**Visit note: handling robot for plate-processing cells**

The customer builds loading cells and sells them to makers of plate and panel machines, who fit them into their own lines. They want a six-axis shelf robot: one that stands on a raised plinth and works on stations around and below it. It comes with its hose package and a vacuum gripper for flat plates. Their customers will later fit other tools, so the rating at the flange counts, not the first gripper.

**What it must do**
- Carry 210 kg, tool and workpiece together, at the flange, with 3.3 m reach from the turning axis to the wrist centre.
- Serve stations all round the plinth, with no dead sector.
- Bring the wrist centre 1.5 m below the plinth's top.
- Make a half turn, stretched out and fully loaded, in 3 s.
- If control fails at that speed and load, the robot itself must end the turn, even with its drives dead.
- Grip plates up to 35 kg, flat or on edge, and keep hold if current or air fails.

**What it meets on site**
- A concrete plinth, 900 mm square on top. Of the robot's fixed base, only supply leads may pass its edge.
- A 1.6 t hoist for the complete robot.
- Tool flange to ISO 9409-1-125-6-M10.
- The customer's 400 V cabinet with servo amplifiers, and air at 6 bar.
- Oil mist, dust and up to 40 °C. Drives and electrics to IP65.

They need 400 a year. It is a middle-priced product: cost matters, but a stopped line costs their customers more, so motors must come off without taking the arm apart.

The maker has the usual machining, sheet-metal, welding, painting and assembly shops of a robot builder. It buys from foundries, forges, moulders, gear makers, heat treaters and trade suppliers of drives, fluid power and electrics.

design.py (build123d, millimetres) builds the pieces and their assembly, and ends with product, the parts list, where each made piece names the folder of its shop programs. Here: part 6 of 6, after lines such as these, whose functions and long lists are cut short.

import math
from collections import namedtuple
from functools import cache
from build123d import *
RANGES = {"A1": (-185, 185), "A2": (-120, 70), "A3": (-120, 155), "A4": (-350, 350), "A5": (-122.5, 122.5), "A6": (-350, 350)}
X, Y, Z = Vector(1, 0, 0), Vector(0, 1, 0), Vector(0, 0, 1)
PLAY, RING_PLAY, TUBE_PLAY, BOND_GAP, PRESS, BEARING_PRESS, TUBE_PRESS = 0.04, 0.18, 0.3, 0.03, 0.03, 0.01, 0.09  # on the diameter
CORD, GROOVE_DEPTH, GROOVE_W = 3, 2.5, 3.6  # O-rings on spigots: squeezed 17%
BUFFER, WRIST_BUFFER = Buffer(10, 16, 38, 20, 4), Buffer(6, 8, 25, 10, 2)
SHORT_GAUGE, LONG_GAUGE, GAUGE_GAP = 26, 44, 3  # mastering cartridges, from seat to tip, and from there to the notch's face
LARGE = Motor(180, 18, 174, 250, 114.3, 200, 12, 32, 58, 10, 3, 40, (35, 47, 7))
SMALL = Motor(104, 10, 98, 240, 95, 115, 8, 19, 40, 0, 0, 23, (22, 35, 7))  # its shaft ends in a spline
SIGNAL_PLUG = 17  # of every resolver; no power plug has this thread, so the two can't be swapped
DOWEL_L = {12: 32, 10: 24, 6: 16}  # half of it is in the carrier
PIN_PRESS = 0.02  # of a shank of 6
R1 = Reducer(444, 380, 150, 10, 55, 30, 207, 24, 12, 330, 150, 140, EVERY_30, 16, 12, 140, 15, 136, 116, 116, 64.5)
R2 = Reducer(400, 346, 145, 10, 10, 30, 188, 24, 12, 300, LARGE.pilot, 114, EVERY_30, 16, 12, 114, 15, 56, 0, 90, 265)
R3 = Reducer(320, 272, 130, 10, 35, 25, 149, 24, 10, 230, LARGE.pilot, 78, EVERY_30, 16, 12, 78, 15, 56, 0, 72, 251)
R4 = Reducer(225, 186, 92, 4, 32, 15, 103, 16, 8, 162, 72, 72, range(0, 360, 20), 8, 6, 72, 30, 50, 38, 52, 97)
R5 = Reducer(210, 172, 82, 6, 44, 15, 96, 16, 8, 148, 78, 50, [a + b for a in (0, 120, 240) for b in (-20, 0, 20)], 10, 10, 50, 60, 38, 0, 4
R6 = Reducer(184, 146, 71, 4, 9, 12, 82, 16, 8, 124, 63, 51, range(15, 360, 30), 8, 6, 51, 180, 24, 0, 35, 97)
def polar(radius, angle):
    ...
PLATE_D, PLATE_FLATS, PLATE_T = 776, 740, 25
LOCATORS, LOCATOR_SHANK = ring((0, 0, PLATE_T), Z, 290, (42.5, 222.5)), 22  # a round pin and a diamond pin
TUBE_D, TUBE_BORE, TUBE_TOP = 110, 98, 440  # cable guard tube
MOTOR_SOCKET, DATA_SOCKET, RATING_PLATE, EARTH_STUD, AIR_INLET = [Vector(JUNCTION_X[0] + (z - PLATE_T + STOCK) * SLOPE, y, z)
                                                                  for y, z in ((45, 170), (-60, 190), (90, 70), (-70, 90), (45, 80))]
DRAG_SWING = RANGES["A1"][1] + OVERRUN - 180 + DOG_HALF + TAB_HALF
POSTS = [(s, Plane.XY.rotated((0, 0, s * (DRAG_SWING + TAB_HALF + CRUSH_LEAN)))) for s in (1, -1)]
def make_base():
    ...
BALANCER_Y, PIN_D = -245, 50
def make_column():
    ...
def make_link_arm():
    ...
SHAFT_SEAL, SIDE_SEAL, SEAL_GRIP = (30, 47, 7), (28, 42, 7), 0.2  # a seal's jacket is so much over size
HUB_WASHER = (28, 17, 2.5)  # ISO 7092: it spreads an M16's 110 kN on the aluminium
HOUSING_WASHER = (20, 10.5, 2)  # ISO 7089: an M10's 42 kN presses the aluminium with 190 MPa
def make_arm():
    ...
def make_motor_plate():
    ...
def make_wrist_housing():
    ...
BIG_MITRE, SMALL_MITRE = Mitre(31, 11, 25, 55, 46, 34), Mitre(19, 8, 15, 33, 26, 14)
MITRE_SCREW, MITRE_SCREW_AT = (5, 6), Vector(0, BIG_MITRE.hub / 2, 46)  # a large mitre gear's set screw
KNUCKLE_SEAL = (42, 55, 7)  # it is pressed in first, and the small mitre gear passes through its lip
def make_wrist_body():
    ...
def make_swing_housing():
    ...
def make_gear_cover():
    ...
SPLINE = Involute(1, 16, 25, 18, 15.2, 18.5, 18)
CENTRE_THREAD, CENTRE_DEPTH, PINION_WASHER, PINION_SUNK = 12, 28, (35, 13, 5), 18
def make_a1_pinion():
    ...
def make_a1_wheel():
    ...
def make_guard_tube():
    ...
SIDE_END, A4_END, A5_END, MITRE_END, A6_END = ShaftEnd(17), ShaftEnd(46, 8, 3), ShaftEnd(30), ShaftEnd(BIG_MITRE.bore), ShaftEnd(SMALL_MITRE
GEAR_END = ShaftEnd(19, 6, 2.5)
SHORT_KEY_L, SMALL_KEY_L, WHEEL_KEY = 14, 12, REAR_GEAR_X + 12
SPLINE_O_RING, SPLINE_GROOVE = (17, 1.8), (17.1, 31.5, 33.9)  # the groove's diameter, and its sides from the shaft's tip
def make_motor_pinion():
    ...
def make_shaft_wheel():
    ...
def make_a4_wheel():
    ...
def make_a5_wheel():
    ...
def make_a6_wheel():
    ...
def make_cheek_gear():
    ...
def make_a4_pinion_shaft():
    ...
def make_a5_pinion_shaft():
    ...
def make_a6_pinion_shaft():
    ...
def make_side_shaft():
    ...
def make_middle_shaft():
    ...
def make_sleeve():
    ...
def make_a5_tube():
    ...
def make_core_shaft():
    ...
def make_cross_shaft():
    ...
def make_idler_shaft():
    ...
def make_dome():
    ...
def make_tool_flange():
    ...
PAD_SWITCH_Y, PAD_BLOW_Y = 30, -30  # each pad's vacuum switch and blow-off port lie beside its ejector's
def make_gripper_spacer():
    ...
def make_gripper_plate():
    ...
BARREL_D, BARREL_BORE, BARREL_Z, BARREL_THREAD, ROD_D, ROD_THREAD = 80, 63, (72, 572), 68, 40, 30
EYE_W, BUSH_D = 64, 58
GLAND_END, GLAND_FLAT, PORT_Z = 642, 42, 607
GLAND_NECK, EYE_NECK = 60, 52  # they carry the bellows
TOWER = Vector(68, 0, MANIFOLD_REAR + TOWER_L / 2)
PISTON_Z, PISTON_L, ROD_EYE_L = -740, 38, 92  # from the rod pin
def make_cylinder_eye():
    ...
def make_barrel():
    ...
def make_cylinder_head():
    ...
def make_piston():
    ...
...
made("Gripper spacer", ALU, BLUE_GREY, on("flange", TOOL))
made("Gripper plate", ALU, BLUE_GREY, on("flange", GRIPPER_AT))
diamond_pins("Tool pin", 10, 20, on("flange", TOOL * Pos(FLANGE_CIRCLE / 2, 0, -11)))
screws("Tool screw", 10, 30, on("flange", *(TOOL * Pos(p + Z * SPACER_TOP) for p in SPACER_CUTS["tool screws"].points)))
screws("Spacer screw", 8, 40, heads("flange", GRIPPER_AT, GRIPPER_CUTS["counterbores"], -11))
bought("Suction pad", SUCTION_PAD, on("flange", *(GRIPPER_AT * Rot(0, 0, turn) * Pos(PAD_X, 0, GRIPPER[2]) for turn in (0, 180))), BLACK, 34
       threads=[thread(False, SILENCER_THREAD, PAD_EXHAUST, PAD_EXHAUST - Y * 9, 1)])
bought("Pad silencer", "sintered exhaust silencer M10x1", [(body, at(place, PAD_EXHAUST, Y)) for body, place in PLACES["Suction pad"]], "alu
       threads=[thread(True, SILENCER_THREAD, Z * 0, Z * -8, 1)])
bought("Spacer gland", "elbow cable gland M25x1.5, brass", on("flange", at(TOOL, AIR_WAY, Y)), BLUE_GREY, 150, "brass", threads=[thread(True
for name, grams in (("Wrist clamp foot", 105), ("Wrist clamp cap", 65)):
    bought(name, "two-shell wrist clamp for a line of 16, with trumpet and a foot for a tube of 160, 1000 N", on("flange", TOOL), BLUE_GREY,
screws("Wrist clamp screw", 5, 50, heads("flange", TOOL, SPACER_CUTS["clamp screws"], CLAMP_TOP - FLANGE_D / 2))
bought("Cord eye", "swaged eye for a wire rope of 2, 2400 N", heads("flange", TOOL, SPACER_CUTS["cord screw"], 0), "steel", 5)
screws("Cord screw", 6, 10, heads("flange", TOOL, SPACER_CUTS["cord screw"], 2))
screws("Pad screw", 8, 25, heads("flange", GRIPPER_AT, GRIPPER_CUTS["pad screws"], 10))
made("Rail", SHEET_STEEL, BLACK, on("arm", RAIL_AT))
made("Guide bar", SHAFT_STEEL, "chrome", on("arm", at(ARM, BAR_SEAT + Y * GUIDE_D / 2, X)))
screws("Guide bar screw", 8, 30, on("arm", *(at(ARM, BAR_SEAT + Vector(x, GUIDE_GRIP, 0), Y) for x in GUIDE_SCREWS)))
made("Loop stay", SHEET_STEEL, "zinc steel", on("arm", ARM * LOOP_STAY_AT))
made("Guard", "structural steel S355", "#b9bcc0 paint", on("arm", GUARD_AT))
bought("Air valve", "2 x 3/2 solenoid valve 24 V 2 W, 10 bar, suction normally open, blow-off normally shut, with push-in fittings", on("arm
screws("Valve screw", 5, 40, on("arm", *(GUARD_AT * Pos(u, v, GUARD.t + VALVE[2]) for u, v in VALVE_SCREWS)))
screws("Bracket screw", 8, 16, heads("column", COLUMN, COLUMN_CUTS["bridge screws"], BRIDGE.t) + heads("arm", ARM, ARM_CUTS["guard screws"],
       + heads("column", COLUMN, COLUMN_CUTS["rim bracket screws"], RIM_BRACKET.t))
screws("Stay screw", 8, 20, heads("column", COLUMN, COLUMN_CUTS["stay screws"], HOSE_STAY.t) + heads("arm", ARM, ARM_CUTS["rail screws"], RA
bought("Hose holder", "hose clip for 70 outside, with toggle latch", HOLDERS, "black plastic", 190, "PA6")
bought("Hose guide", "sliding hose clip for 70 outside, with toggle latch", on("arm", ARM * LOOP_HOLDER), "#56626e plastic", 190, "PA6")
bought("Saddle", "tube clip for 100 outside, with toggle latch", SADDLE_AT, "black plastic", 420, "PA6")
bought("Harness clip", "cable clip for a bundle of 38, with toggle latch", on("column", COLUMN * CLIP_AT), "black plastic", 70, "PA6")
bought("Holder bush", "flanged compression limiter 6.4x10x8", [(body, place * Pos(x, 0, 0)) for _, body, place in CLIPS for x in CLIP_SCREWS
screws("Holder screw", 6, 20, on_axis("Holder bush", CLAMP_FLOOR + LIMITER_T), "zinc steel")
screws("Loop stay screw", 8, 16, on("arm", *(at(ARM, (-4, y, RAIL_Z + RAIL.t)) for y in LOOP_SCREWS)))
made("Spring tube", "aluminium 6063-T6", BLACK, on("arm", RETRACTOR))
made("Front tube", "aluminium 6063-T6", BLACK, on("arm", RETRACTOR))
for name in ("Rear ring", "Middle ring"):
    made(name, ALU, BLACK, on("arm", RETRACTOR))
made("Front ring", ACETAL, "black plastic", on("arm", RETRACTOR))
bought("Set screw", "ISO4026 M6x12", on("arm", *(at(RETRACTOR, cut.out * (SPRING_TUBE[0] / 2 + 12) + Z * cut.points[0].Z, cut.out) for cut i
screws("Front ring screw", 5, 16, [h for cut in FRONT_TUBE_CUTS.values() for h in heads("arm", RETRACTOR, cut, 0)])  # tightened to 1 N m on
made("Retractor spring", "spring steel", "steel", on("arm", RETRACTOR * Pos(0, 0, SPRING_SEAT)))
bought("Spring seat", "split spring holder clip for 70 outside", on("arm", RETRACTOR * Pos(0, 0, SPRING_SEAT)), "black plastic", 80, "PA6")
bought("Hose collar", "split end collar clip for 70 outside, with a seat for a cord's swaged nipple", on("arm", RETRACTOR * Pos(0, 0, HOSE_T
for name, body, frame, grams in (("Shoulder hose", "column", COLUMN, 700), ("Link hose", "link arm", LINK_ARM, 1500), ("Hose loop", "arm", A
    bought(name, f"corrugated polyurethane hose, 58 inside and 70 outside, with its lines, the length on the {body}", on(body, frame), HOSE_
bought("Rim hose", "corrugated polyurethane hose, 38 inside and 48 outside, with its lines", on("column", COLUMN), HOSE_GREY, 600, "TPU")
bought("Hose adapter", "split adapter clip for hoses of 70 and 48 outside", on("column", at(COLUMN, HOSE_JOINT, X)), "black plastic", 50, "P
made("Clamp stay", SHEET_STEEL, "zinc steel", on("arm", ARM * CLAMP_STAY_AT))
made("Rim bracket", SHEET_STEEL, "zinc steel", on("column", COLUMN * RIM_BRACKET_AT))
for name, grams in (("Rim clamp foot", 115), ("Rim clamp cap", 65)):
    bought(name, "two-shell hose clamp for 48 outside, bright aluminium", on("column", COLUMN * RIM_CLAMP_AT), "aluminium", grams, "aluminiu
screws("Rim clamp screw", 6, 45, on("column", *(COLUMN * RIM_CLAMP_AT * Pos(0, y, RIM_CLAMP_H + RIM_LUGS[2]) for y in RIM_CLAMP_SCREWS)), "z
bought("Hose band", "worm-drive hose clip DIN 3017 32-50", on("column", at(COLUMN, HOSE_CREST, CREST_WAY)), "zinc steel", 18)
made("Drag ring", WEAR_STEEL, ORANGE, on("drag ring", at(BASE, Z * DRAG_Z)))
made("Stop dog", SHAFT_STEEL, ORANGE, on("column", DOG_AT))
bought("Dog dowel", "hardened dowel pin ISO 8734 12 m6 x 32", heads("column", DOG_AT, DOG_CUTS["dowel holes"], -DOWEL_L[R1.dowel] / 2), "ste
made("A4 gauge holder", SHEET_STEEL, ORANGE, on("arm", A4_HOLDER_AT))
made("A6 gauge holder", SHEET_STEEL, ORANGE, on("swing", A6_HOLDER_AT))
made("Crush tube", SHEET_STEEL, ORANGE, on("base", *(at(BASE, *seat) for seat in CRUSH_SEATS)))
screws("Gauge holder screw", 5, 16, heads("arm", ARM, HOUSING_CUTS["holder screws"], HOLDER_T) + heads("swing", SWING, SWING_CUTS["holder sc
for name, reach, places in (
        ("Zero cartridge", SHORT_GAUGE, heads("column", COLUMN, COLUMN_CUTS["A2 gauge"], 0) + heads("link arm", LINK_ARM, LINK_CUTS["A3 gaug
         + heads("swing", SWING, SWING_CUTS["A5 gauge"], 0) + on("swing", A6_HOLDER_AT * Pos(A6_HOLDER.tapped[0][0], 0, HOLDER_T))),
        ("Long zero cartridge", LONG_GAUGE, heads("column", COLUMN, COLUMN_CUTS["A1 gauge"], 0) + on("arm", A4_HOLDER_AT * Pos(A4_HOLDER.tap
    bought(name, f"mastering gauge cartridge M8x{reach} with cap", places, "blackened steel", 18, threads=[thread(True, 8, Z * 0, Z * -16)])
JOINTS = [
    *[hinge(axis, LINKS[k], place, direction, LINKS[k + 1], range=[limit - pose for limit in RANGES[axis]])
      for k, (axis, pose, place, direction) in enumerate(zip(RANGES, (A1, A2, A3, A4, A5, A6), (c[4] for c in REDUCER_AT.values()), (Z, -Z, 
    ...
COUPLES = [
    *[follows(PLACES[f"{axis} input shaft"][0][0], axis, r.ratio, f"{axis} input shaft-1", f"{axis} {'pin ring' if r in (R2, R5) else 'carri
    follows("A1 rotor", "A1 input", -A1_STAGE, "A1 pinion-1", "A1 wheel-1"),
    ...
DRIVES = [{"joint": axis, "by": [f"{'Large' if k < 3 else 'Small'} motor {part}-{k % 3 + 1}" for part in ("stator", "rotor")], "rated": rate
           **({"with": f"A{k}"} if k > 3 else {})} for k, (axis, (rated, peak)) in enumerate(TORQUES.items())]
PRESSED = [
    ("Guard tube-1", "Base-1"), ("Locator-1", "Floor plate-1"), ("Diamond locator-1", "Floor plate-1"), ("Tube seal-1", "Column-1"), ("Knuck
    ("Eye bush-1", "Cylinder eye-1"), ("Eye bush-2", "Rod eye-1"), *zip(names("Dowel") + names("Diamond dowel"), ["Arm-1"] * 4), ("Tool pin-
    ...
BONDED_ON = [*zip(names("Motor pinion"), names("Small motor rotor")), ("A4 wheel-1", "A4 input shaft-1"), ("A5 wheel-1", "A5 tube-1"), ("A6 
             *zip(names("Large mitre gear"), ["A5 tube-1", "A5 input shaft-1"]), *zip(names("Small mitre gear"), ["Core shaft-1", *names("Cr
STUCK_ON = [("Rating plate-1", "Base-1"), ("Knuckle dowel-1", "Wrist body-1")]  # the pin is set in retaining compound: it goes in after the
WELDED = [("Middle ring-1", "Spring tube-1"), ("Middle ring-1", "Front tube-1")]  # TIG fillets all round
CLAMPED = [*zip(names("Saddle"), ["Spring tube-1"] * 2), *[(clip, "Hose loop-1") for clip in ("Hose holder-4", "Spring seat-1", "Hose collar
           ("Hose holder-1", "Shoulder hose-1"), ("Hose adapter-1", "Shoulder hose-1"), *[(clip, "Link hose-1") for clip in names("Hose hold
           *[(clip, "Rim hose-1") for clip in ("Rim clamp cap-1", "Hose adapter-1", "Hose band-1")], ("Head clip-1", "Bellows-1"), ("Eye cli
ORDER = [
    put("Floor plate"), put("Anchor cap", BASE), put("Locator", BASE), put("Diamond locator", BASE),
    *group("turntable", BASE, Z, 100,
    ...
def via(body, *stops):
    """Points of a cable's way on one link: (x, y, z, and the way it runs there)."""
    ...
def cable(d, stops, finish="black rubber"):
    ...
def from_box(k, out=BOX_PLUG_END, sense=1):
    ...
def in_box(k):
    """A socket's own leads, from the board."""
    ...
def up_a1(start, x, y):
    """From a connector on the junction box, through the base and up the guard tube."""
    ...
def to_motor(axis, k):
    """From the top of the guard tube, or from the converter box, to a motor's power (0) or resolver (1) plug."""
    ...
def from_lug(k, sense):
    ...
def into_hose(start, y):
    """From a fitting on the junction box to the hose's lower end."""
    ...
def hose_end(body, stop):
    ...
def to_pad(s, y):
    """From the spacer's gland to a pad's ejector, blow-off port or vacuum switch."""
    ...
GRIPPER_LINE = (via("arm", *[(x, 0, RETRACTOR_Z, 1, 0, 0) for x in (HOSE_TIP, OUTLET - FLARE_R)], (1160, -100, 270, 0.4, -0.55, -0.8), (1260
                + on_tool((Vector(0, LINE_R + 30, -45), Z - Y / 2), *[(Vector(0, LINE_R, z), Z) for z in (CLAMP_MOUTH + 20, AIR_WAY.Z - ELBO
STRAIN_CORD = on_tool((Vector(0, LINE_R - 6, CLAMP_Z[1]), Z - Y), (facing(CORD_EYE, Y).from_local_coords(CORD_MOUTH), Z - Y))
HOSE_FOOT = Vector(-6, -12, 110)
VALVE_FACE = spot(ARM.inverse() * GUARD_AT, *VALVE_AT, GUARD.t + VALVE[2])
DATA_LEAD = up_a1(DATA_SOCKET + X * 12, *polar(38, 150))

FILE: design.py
# Supply, all from the cabinet, which holds the fuses, the servo amplifiers, the brake outputs and the two-channel circuit by which stop button and cell gate cut them:
#   motor connector, 3 x 400 V: A1 to A3 23 A (68 for a second) on 70 A contacts and 4 x 6 mm2, A4 to A6 8 A (24 for a second) on 40 and 30 A contacts and 4 x 1.5 mm2,
#     the fourth core being the motor's earth; these cables, for 90 degrees C, bear 28 and 12 A six together at 40 degrees C;
#     each cable has a 24 V 2 A pair for its brake, fed in two groups of three
#   data connector, 24 V 0.4 A and RS-485: to J7 of the converter board, which has its own fuse; through the hose, a switched pair to each of the air valve's two coils and 24 V inputs from the pads' vacuum switches
#   converter board J1 to J6: excitation, sine, cosine and winding sensor of the motors A1 to A6, on M17 signal plugs; the leads' screens end on the box's sockets
#   the harness is finished and sleeved on the bench, and drawn in from the arm downward, M12 plugs and connector modules first
#   earth screw: protective earth of the base, and on 16 mm2 to the column's
#   air coupling, 6 bar: through the hose to the air valve, and on to the pads' ejectors and blow-off ports; without current the ejectors run and the blow-off is shut,
#     without air the non-return valves shut, and a vacuum switch stops the robot
CABLES = [
    *[cable(16 if k < 3 else 11, up_a1(MOTOR_SOCKET + Vector(-18, *polar(18, k * 60)), *polar(35.5, k * 27 - 14)) + to_motor(axis, 0)) for k, axis in enumerate(RANGES)],
    *[cable(6, from_box(k) + to_motor(axis, 1)) for k, axis in enumerate(RANGES)],
    cable(6, DATA_LEAD + from_box(6, sense=-1)), *[cable(4, in_box(k)) for k in range(len(BOX_SOCKETS))],
    cable(8, from_lug(0, 1) + up_a1(EARTH_STUD, *polar(38, 175))[2:] + via("column", (-60, 60, 660, -0.2, 1, 0), (-25, 130, 500, 0, 0, -1)) + from_lug(1, -1), "#a6c83c plastic"),
    cable(10, into_hose(AIR_INLET + X * 14, 6)), cable(5, into_hose(DATA_SOCKET + X * 12, -6)),
    *[cable(d, via("arm", (*(VALVE_FACE + Vector(x, 0, -16)), 0, 1, 0), (*(VALVE_FACE + Vector(x, 56, -16)), 0, 1, 0))) for d, x in ((10, -14), (5, 0), (10, 14))],  # the valve's air in, both coils' lead and ejector air
    cable(8, via("arm", *[(*(VALVE_FACE + Vector(14, y, -3)), 0, 1, 0) for y in (0, 56)])),  # its blow-off air
    cable(GRIPPER_LINE_D, GRIPPER_LINE), cable(2, STRAIN_CORD, "steel"), *[cable(d, to_pad(s, y)) for s in (-1, 1) for d, y in ((6, 0), (3, PAD_SWITCH_Y), (4, PAD_BLOW_Y))],
    cable(LOWER_HOSE_D, via("base", (*HOSE_FOOT, 0, 0, 1), (*(HOSE_FOOT + Z * 430), 0, 0, 1)) + hose_end("column", RIM_RUN[0]), HOSE_GREY),
    cable(HOSE_D - 2, hose_end("column", SHOULDER_RUN[-1]) + via("link arm", (-110, -455, -36, 1, 0, 0.1)) + hose_end("link arm", LINK_RUN[0]), HOSE_GREY),
    cable(HOSE_D - 2, hose_end("link arm", LINK_RUN[-1]) + via("link arm", (1305, -492, 0, 1, -0.15, -0.3)) + hose_end("arm", ARM_RUN[0]), HOSE_GREY),
    *[cable(22, via("base", (*(MOTOR_SOCKET + Vector(-HOOD_H, s * 14, 0)), -1, 0, -0.2), (-520, 45 + s * 18, 12, -0.1, 0, -1))) for s in (-1, 1)],
    cable(8, via("base", (*(DATA_SOCKET - X * 44), -1, 0, 0), (-415, -110, 70, 0, -0.6, -0.8), *[(*polar(LEAD_R, a + s), PLATE_T + 6, *polar(1, a + 90), 0) for a in LEAD_CLIPS for s in (-1.5, 1.5)])),
]

if __name__ == "__main__":
    assembly = Compound(children=[
        *copies("Large motor housing", make_motor_housing(LARGE)),  # Large motor housing
        *copies("Large motor stator", make_motor_stator(LARGE)),  # Large motor stator
        *copies("Large motor rotor", make_motor_rotor(LARGE)),  # Large motor rotor
        *copies("Large motor bearing", make_motor_bearing(LARGE)),  # Large motor bearing
        *copies("Large motor seal", make_lip_seal(*LARGE.seal)),  # Large motor seal
        *copies("Large motor brake", make_motor_brake(LARGE)),  # Large motor brake
        *copies("Large motor resolver", make_motor_resolver(LARGE)),  # Large motor resolver
        *copies("Large motor cover screw", make_motor_cover_screw(LARGE)),  # Large motor cover screw
        *copies("Motor rating plate", make_rating_plate()),  # Motor rating plate
        *copies("Small motor housing", make_motor_housing(SMALL)),  # Small motor housing
        *copies("Small motor stator", make_motor_stator(SMALL)),  # Small motor stator
        *copies("Small motor rotor", make_motor_rotor(SMALL)),  # Small motor rotor
        *copies("Small motor bearing", make_motor_bearing(SMALL)),  # Small motor bearing
        *copies("Small motor seal", make_lip_seal(*SMALL.seal)),  # Small motor seal
        *copies("Small motor brake", make_motor_brake(SMALL)),  # Small motor brake
        *copies("Small motor resolver", make_motor_resolver(SMALL)),  # Small motor resolver
        *copies("Small motor cover screw", make_motor_cover_screw(SMALL)),  # Small motor cover screw
        *copies("Motor plug", make_plug(23)),  # Motor plug
        *copies("Power plug", make_plug(40)),  # Power plug
        *copies("Signal plug", make_plug(SIGNAL_PLUG)),  # Signal plug
        *copies("A1 pin ring", make_pin_ring(R1)),  # A1 pin ring
        *copies("A1 lip seal", make_main_seal(R1)),  # A1 lip seal
        *copies("A1 O-ring", make_o_ring(R1.body - 2 * GROOVE_DEPTH, CORD)),  # A1 O-ring

        *copies("A1 carrier", make_carrier(R1)),  # A1 carrier
        *copies("A1 main bearing", make_main_bearing(R1)),  # A1 main bearing
        *copies("A1 cycloid disc", make_cycloid_disc(R1)),  # A1 cycloid disc
        *copies("A1 crank", make_crank(R1)),  # A1 crank
        *copies("A1 input shaft", make_reducer_input(R1)),  # A1 input shaft
        *copies("A2 pin ring", make_pin_ring(R2)),  # A2 pin ring
        *copies("A2 lip seal", make_main_seal(R2)),  # A2 lip seal
        *copies("A2 O-ring", make_o_ring(R2.body - 2 * GROOVE_DEPTH, CORD)),  # A2 O-ring
        *copies("A2 carrier", make_carrier(R2)),  # A2 carrier
        *copies("A2 main bearing", make_main_bearing(R2)),  # A2 main bearing
        *copies("A2 cycloid disc", make_cycloid_disc(R2)),  # A2 cycloid disc
        *copies("A2 crank", make_crank(R2)),  # A2 crank
        *copies("A2 input shaft", make_reducer_input(R2)),  # A2 input shaft
        *copies("A3 pin ring", make_pin_ring(R3)),  # A3 pin ring
        *copies("A3 lip seal", make_main_seal(R3)),  # A3 lip seal
        *copies("A3 O-ring", make_o_ring(R3.body - 2 * GROOVE_DEPTH, CORD)),  # A3 O-ring
        *copies("A3 carrier", make_carrier(R3)),  # A3 carrier
        *copies("A3 main bearing", make_main_bearing(R3)),  # A3 main bearing
        *copies("A3 cycloid disc", make_cycloid_disc(R3)),  # A3 cycloid disc
        *copies("A3 crank", make_crank(R3)),  # A3 crank
        *copies("A3 input shaft", make_reducer_input(R3)),  # A3 input shaft
        *copies("A4 pin ring", make_pin_ring(R4)),  # A4 pin ring
        *copies("A4 lip seal", make_main_seal(R4)),  # A4 lip seal
        *copies("A4 O-ring", make_o_ring(R4.body - 2 * GROOVE_DEPTH, CORD)),  # A4 O-ring
        *copies("A4 carrier", make_carrier(R4)),  # A4 carrier
        *copies("A4 main bearing", make_main_bearing(R4)),  # A4 main bearing
        *copies("A4 cycloid disc", make_cycloid_disc(R4)),  # A4 cycloid disc
        *copies("A4 crank", make_crank(R4)),  # A4 crank
        *copies("A4 input shaft", make_reducer_input(R4)),  # A4 input shaft
        *copies("A5 pin ring", make_pin_ring(R5)),  # A5 pin ring
        *copies("A5 lip seal", make_main_seal(R5)),  # A5 lip seal
        *copies("A5 O-ring", make_o_ring(R5.body - 2 * GROOVE_DEPTH, CORD)),  # A5 O-ring
        *copies("A5 carrier", make_carrier(R5)),  # A5 carrier
        *copies("A5 main bearing", make_main_bearing(R5)),  # A5 main bearing
        *copies("A5 cycloid disc", make_cycloid_disc(R5)),  # A5 cycloid disc
        *copies("A5 crank", make_crank(R5)),  # A5 crank
        *copies("A5 input shaft", make_reducer_input(R5)),  # A5 input shaft
        *copies("A6 pin ring", make_pin_ring(R6)),  # A6 pin ring
        *copies("A6 lip seal", make_main_seal(R6)),  # A6 lip seal
        *copies("A6 O-ring", make_o_ring(R6.body - 2 * GROOVE_DEPTH, CORD)),  # A6 O-ring
        *copies("A6 carrier", make_carrier(R6)),  # A6 carrier
        *copies("A6 main bearing", make_main_bearing(R6)),  # A6 main bearing
        *copies("A6 cycloid disc", make_cycloid_disc(R6)),  # A6 cycloid disc
        *copies("A6 crank", make_crank(R6)),  # A6 crank
        *copies("A6 input shaft", make_reducer_input(R6)),  # A6 input shaft
        *copies("Hub dowel", make_diamond_pin(12, DOWEL_L[12], DOWEL_L[12] / 2, PRESS)),  # Hub dowel
        *copies("Knuckle dowel", make_diamond_pin(10, DOWEL_L[10], DOWEL_L[10] / 2, -BOND_GAP)),  # Knuckle dowel
        *copies("Wrist dowel", make_diamond_pin(6, DOWEL_L[6], DOWEL_L[6] / 2, PIN_PRESS)),  # Wrist dowel
        *copies("Floor plate", make_floor_plate()),  # Floor plate
        *copies("Anchor cap", make_anchor_cap()),  # Anchor cap
        *copies("Base", make_base()),  # Base
        *copies("Guard tube", make_guard_tube()),  # Guard tube
        *copies("Tube O-ring", make_o_ring(TUBE_D - 2 * GROOVE_DEPTH, CORD)),  # Tube O-ring
        *copies("Tube grommet", make_grommet(TUBE_BORE, 89, 18)),  # Tube grommet
        *copies("Junction lid", make_junction_lid()),  # Junction lid
        *copies("Rating plate", make_rating_plate()),  # Rating plate
        *copies("Locator", make_dowel(20, 40)),  # Locator
        *copies("Diamond locator", make_diamond_pin(20, 40, LOCATOR_SHANK, PRESS)),  # Diamond locator
        *copies("Foot bolt", make_foot_bolt()),  # Foot bolt
        *copies("Motor connector", make_motor_socket()),  # Motor connector
        *copies("Data connector", make_fitting(20, 12, 28, 44, 4)),  # Data connector
        *copies("Air coupling", make_fitting(20, 14, 24, 26, 3)),  # Air coupling
        *copies("Connector screw"),  # Connector screw
        *copies("Earth screw"),  # Earth screw
        *copies("Earth lug", make_earth_lug()),  # Earth lug
        *copies("Earth nut", make_earth_nut()),  # Earth nut
        *copies("Column earth screw"),  # Column earth screw
        *copies("Junction lid screw"),  # Junction lid screw
        *copies("Lead clip", make_lead_clip()),  # Lead clip
        *copies("Lead clip screw"),  # Lead clip screw
        *copies("A1 hub screw"),  # A1 hub screw
        *copies("A1 ring screw"),  # A1 ring screw
        *copies("Dog screw"),  # Dog screw
        *copies("A1 wheel", make_a1_wheel()),  # A1 wheel
        *copies("A1 wheel screw"),  # A1 wheel screw
        *copies("A1 pinion", make_a1_pinion()),  # A1 pinion
        *copies("Pinion washer", make_plain_ring(*PINION_WASHER)),  # Pinion washer
        *copies("Pinion screw"),  # Pinion screw
        *copies("Column", make_column()),  # Column
        *copies("Tube seal", make_lip_seal(TUBE_D, 130, 12)),  # Tube seal
        *copies("Large motor screw"),  # Large motor screw
        *copies("A2 hub screw"),  # A2 hub screw
        *copies("A2 ring screw"),  # A2 ring screw
        *copies("Cable bridge", make_cable_bridge()),  # Cable bridge
        *copies("Hose stay", make_hose_stay()),  # Hose stay
        *copies("Converter box", make_converter_box()),  # Converter box
        *copies("Converter gasket", make_converter_gasket()),  # Converter gasket
        *copies("Converter lid", make_converter_lid()),  # Converter lid
        *copies("Converter board", make_converter_board()),  # Converter board
        *copies("Box screw"),  # Box screw
        *copies("Board screw"),  # Board screw
        *copies("Box lid screw"),  # Box lid screw
        *copies("Lid spacer", make_plain_ring(LID_SPACER_D, 4.3, GASKET_FITTED)),  # Lid spacer
        *copies("Box socket", make_box_socket()),  # Box socket
        *copies("Box plug", make_box_plug()),  # Box plug
        *copies("Eye cap", make_fitting(20, 14, 36, 14, 3)),  # Eye cap
        *copies("Cylinder eye", make_cylinder_eye()),  # Cylinder eye
        *copies("Barrel", make_barrel()),  # Barrel
        *copies("Cylinder head", make_cylinder_head()),  # Cylinder head
        *copies("Manifold", make_manifold()),  # Manifold
        *copies("Piston", make_piston()),  # Piston
        *copies("Piston rod", make_piston_rod()),  # Piston rod
        *copies("Rod eye", make_rod_eye()),  # Rod eye
        *copies("Tail pin", make_tail_pin()),  # Tail pin
        *copies("Fork pin", make_fork_pin()),  # Fork pin
        *copies("Keeper", make_keeper()),  # Keeper
        *copies("Keeper screw"),  # Keeper screw
        *copies("Eye bush", make_plain_ring(BUSH_D + 2 * PRESS, PIN_D + 2 * PRESS, EYE_W)),  # Eye bush
        *copies("Piston seal", make_plain_ring(BARREL_BORE + 1, 55, 5.2)),  # Piston seal
        *copies("Rod seal", make_plain_ring(ROD_D + 8, ROD_D - 1, 5.2)),  # Rod seal
        *copies("Guide ring", make_guide_ring()),  # Guide ring
        *copies("Wiper", make_plain_ring(ROD_D + 8, ROD_D - 1, 3.2)),  # Wiper
        *copies("Bellows", make_bellows()),  # Bellows
        *copies("Bellows cuff", make_plain_ring(EYE_NECK + 2 * CUFF_WALL, EYE_NECK - 0.4, CUFF_L)),  # Bellows cuff
        *copies("Head clip", make_band_clip(GLAND_NECK + 2 * CUFF_WALL - 0.4)),  # Head clip
        *copies("Eye clip", make_band_clip(EYE_NECK + 2 * CUFF_WALL - 0.4)),  # Eye clip
        *copies("Head O-ring", make_o_ring(64, 3)),  # Head O-ring
        *copies("Port O-ring", make_o_ring(14, 2)),  # Port O-ring
        *copies("Manifold screw"),  # Manifold screw
        *copies("Accumulator", make_accumulator()),  # Accumulator
        *copies("Accumulator cap", make_gas_cap()),  # Accumulator cap
        *copies("Pressure gauge", make_gauge()),  # Pressure gauge
        *copies("Bursting disc", make_fitting(12, 9, 20, 12, 1)),  # Bursting disc
        *copies("Filling coupling", make_fitting(12, 9, 19, 26, 2)),  # Filling coupling
        *copies("Vent filter", make_fitting(5, 5, 8, 5, 1)),  # Vent filter
        *copies("Link arm", make_link_arm()),  # Link arm
        *copies("Buffer", make_fitting(*BUFFER)),  # Buffer
        *copies("Arm", make_arm()),  # Arm
        *copies("Small grommet", make_plain_ring(45.6, HARNESS_D, GROMMET_L)),  # Small grommet
        *copies("Large grommet", make_plain_ring(53.6, HARNESS_D, GROMMET_L)),  # Large grommet
        *copies("Arm grommet", make_arm_grommet()),  # Arm grommet
        *copies("A3 ring screw"),  # A3 ring screw
        *copies("Hub washer", make_plain_ring(*HUB_WASHER)),  # Hub washer
        *copies("A3 hub screw"),  # A3 hub screw
        *copies("Motor plate", make_motor_plate()),  # Motor plate
        *copies("Motor plate screw"),  # Motor plate screw
        *copies("Small motor screw"),  # Small motor screw
        *copies("Dowel", make_dowel(6, 20)),  # Dowel
        *copies("Diamond dowel", make_diamond_pin(6, 20, 10, PIN_PRESS)),  # Diamond dowel
        *copies("Motor pinion", make_motor_pinion()),  # Motor pinion
        *copies("Shaft wheel", make_shaft_wheel()),  # Shaft wheel
        *copies("Side shaft", make_side_shaft()),  # Side shaft
        *copies("Middle shaft", make_middle_shaft()),  # Middle shaft
        *copies("Sleeve", make_sleeve()),  # Sleeve
        *copies("Spline O-ring", make_o_ring(*SPLINE_O_RING)),  # Spline O-ring
        *copies("Shaft bearing inner ring", make_bearing_ring("6004", inner=True)),  # Shaft bearing inner ring
        *copies("Shaft bearing outer ring", make_bearing_ring("6004", inner=False)),  # Shaft bearing outer ring
        *copies("Middle bearing inner ring", make_bearing_ring("6906", inner=True)),  # Middle bearing inner ring
        *copies("Middle bearing outer ring", make_bearing_ring("6906", inner=False)),  # Middle bearing outer ring
        *copies("Front bearing inner ring", make_bearing_ring("6805", inner=True)),  # Front bearing inner ring
        *copies("Front bearing outer ring", make_bearing_ring("6805", inner=False)),  # Front bearing outer ring
        *copies("Shaft seal", make_lip_seal(*SHAFT_SEAL, SEAL_GRIP)),  # Shaft seal
        *copies("Side seal", make_lip_seal(*SIDE_SEAL, SEAL_GRIP)),  # Side seal
        *copies("Middle circlip", make_bore_clip(SHAFT_SEAL[1])),  # Middle circlip
        *copies("Side circlip", make_bore_clip(SIDE_SEAL[1])),  # Side circlip
        *copies("Wrist housing", make_wrist_housing()),  # Wrist housing
        *copies("Housing washer", make_plain_ring(*HOUSING_WASHER)),  # Housing washer
        *copies("Housing screw"),  # Housing screw
        *copies("A4 pinion shaft", make_a4_pinion_shaft()),  # A4 pinion shaft
        *copies("A4 wheel", make_a4_wheel()),  # A4 wheel
        *copies("A5 pinion shaft", make_a5_pinion_shaft()),  # A5 pinion shaft
        *copies("A5 wheel", make_a5_wheel()),  # A5 wheel
        *copies("A6 pinion shaft", make_a6_pinion_shaft()),  # A6 pinion shaft
        *copies("A6 wheel", make_a6_wheel()),  # A6 wheel
        *copies("Gear bearing inner ring", make_bearing_ring("3204", inner=True)),  # Gear bearing inner ring
        *copies("Gear bearing outer ring", make_bearing_ring("3204", inner=False)),  # Gear bearing outer ring
        *copies("Circlip", make_circlip(20)),  # Circlip
        *copies("Pinion circlip", make_circlip(SPLINE.tip)),  # Pinion circlip
        *copies("Wheel circlip", make_circlip(SIDE_END.shaft)),  # Wheel circlip
        *copies("A4 circlip", make_circlip(A4_END.shaft)),  # A4 circlip
        *copies("A5 circlip", make_circlip(A5_END.shaft)),  # A5 circlip
        *copies("Wrist body", make_wrist_body()),  # Wrist body
        *copies("A4 ring screw"),  # A4 ring screw
        *copies("A4 hub screw"),  # A4 hub screw
        *copies("A5 tube", make_a5_tube()),  # A5 tube
        *copies("Core shaft", make_core_shaft()),  # Core shaft
        *copies("Tube bearing inner ring", make_bearing_ring("6207", inner=True)),  # Tube bearing inner ring
        *copies("Tube bearing outer ring", make_bearing_ring("6207", inner=False)),  # Tube bearing outer ring
        *copies("Wave spring", make_wave_spring()),  # Wave spring
        *copies("Core bearing inner ring", make_bearing_ring("6802", inner=True)),  # Core bearing inner ring
        *copies("Core bearing outer ring", make_bearing_ring("6802", inner=False)),  # Core bearing outer ring
        *copies("Mitre bearing inner ring", make_bearing_ring("6902", inner=True)),  # Mitre bearing inner ring
        *copies("Mitre bearing outer ring", make_bearing_ring("6902", inner=False)),  # Mitre bearing outer ring
        *copies("Large mitre gear", make_mitre(BIG_MITRE)),  # Large mitre gear
        *copies("Mitre screw", make_set_screw(*MITRE_SCREW)),  # Mitre screw
        *copies("Small mitre gear", make_mitre(SMALL_MITRE)),  # Small mitre gear
        *copies("A6 circlip", make_circlip(A6_END.shaft)),  # A6 circlip
        *copies("Thrust shim", make_plain_ring(19, 15.1, 1)),  # Thrust shim
        *copies("Small key", make_key(SMALL_KEY_L, A6_END)),  # Small key
        *copies("Knuckle seal", make_lip_seal(*KNUCKLE_SEAL)),  # Knuckle seal
        *copies("Swing housing", make_swing_housing()),  # Swing housing
        *copies("Wrist buffer", make_fitting(*WRIST_BUFFER)),  # Wrist buffer
        *copies("A5 hub screw"),  # A5 hub screw
        *copies("A5 ring screw"),  # A5 ring screw
        *copies("A6 ring screw"),  # A6 ring screw
        *copies("Cross shaft", make_cross_shaft()),  # Cross shaft
        *copies("Idler shaft", make_idler_shaft()),  # Idler shaft
        *copies("Cheek gear", make_cheek_gear()),  # Cheek gear
        *copies("Short key", make_key(SHORT_KEY_L, GEAR_END)),  # Short key
        *copies("End washer", make_plain_ring(24, 8.4, 2)),  # End washer
        *copies("End screw"),  # End screw
        *copies("Retainer", make_retainer()),  # Retainer
        *copies("Retainer screw"),  # Retainer screw
        *copies("Dome", make_dome()),  # Dome
        *copies("Gear cover", make_gear_cover()),  # Gear cover
        *copies("Cover screw"),  # Cover screw
        *copies("Oil plug", make_oil_plug()),  # Oil plug
        *copies("Painted oil plug", make_oil_plug()),  # Painted oil plug
        *copies("Taper plug", make_taper_plug()),  # Taper plug
        *copies("A6 end cap", make_end_cap()),  # A6 end cap
        *copies("Tool flange", make_tool_flange()),  # Tool flange
        *copies("A6 hub screw"),  # A6 hub screw
        *copies("Gripper spacer", make_gripper_spacer()),  # Gripper spacer
        *copies("Gripper plate", make_gripper_plate()),  # Gripper plate
        *copies("Tool pin", make_diamond_pin(10, 20, 11, PRESS)),  # Tool pin
        *copies("Tool screw"),  # Tool screw
        *copies("Spacer screw"),  # Spacer screw
        *copies("Suction pad", make_suction_pad()),  # Suction pad
        *copies("Pad silencer", make_silencer()),  # Pad silencer
        *copies("Spacer gland", make_gland()),  # Spacer gland
        *copies("Wrist clamp foot", make_wrist_clamp(Keep.BOTTOM)),  # Wrist clamp foot
        *copies("Wrist clamp cap", make_wrist_clamp(Keep.TOP)),  # Wrist clamp cap
        *copies("Wrist clamp screw"),  # Wrist clamp screw
        *copies("Cord eye", make_cord_eye()),  # Cord eye
        *copies("Cord screw"),  # Cord screw
        *copies("Pad screw"),  # Pad screw
        *copies("Rail", make_rail()),  # Rail
        *copies("Guide bar", make_guide_bar()),  # Guide bar
        *copies("Guide bar screw"),  # Guide bar screw
        *copies("Loop stay", make_loop_stay()),  # Loop stay
        *copies("Guard", make_guard()),  # Guard
        *copies("Air valve", make_air_valve()),  # Air valve
        *copies("Valve screw"),  # Valve screw
        *copies("Bracket screw"),  # Bracket screw
        *copies("Stay screw"),  # Stay screw
        *copies("Hose holder", make_holder(HOSE_D + 0.2, CLAMP_H, 16)),  # Hose holder
        *copies("Hose guide", make_holder(HOSE_D + 3, CLAMP_H, 16)),  # Hose guide
        *copies("Saddle", make_holder(SPRING_TUBE[0], SADDLE_H, 48)),  # Saddle
        *copies("Harness clip", make_holder(HARNESS_D, CLIP_H, 16)),  # Harness clip
        *copies("Holder bush", make_holder_bush()),  # Holder bush
        *copies("Holder screw"),  # Holder screw
        *copies("Loop stay screw"),  # Loop stay screw
        *copies("Spring tube", make_spring_tube()),  # Spring tube
        *copies("Front tube", make_front_tube()),  # Front tube
        *copies("Rear ring", make_rear_ring()),  # Rear ring
        *copies("Middle ring", make_middle_ring()),  # Middle ring
        *copies("Front ring", make_front_ring()),  # Front ring
        *copies("Set screw", make_set_screw(6, 12)),  # Set screw
        *copies("Front ring screw"),  # Front ring screw
        *copies("Retractor spring", make_retractor_spring()),  # Retractor spring
        *copies("Spring seat", make_spring_seat()),  # Spring seat
        *copies("Hose collar", make_hose_collar()),  # Hose collar
        *copies("Hose loop", make_hose(HOSE, ARM_RUN, HOSE_TIP - HOSE_MOUTH.X)),  # Hose loop
        *copies("Link hose", make_hose(HOSE, LINK_RUN)),  # Link hose
        *copies("Shoulder hose", make_hose(HOSE, SHOULDER_RUN)),  # Shoulder hose
        *copies("Rim hose", make_hose(LOWER_HOSE, RIM_RUN)),  # Rim hose
        *copies("Hose adapter", make_hose_adapter()),  # Hose adapter
        *copies("Rim bracket", make_rim_bracket()),  # Rim bracket
        *copies("Rim clamp foot", make_rim_clamp(Keep.BOTTOM)),  # Rim clamp foot
        *copies("Rim clamp cap", make_rim_clamp(Keep.TOP)),  # Rim clamp cap
        *copies("Rim clamp screw"),  # Rim clamp screw
        *copies("Clamp stay", make_clamp_stay()),  # Clamp stay
        *copies("Hose band", make_band_clip(LOWER_HOSE_D)),  # Hose band
        *copies("Drag ring", make_drag_ring()),  # Drag ring
        *copies("Stop dog", make_stop_dog()),  # Stop dog
        *copies("Dog dowel", make_dowel(R1.dowel + DOWEL_M6, DOWEL_L[R1.dowel])),  # Dog dowel
        *copies("Crush tube", make_crush_tube()),  # Crush tube
        *copies("A4 gauge holder", make_a4_gauge_holder()),  # A4 gauge holder
        *copies("A6 gauge holder", make_a6_gauge_holder()),  # A6 gauge holder
        *copies("Gauge holder screw"),  # Gauge holder screw
        *copies("Zero cartridge", make_cartridge(SHORT_GAUGE)),  # Zero cartridge
        *copies("Long zero cartridge", make_cartridge(LONG_GAUGE)),  # Long zero cartridge
    ])

    product = {
        "name": "Six-axis shelf robot, 210 kg at 3.3 m",
        "yearly": 400,
        "pieces": PIECES,
        "bodies": {body: [name for piece in PLACES for name, (b, _) in zip(names(piece), PLACES[piece]) if b == body] for body in ("base", *(j["moves"] for j in JOINTS))},
        "joins": [[*pair, word] for word, pairs in (("press", PRESSED), ("glue", BONDED_ON + STUCK_ON), ("weld", WELDED), ("clamp", CLAMPED)) for pair in pairs],
        "joints": JOINTS,
        "couples": COUPLES,
        "followers": [{"joint": "drag ring", "between": ["Drag ring-1", "Stop dog-1"], "pushed": True}],
        "stops": [{"joint": "drag ring", "at": s * DRAG_SWING, "between": ["Drag ring-1", tube]} for (s, _), tube in zip(POSTS, names("Crush tube"))],
        "loops": [{"between": ["rod", "link arm"], "at": list(ROD_PIVOT), "axis": list(way(LINK_ARM, Y))}],
        "springs": [{"copy": "Bellows-1", "from": ["cylinder", list(spot(CYLINDER, Z * GLAND_END))], "to": ["rod", list(spot(PISTON_ROD, Z * -ROD_EYE_L))]}],
        "drives": DRIVES,
        "tools": [{"on": "Tool flange-1", "at": list(TOOL.position), "payload_kg": 210}],
        "cables": CABLES,
        "order": ORDER,
        "show": [{"move": {"A2": 8, "A3": -2, "A5": -6}, "seconds": 0.7},
                 {"move": {"A2": -22, "A3": 10, "A5": 12}, "seconds": 0.8},
                 {"move": {"A1": -190, "A2": -10, "A3": 25, "A4": 60, "A5": -115, "A6": 133}, "seconds": 2.2},
                 {"move": {"A2": 10, "A3": -5, "A4": 75, "A5": -105}, "seconds": 0.7},
                 {"move": {axis: 0 for axis in RANGES}, "seconds": 2.2}],
        "stands": False,
        "mounted": ["Floor plate-1"],
        "spec": {"grams": 1215000 + 150000,
                 "volts": 400, "ip": 65,  # of gear rooms, motors, plugs and converter box; the castings' hollows are open
                 "loads": [{"on": "Tool flange-1", "newtons": 2060, "way": [0, 0, -1], "at": list(TOOL.position)}, {"in": "Barrel-1", "bar": 290}],
                 "flows": [{"of": "hydraulic oil", "bar": 290, "in": list(spot(MANIFOLD_AT, TOWER)), "out": list(spot(CYLINDER, 25, 0, 500)), "bore": 3}]},
    }
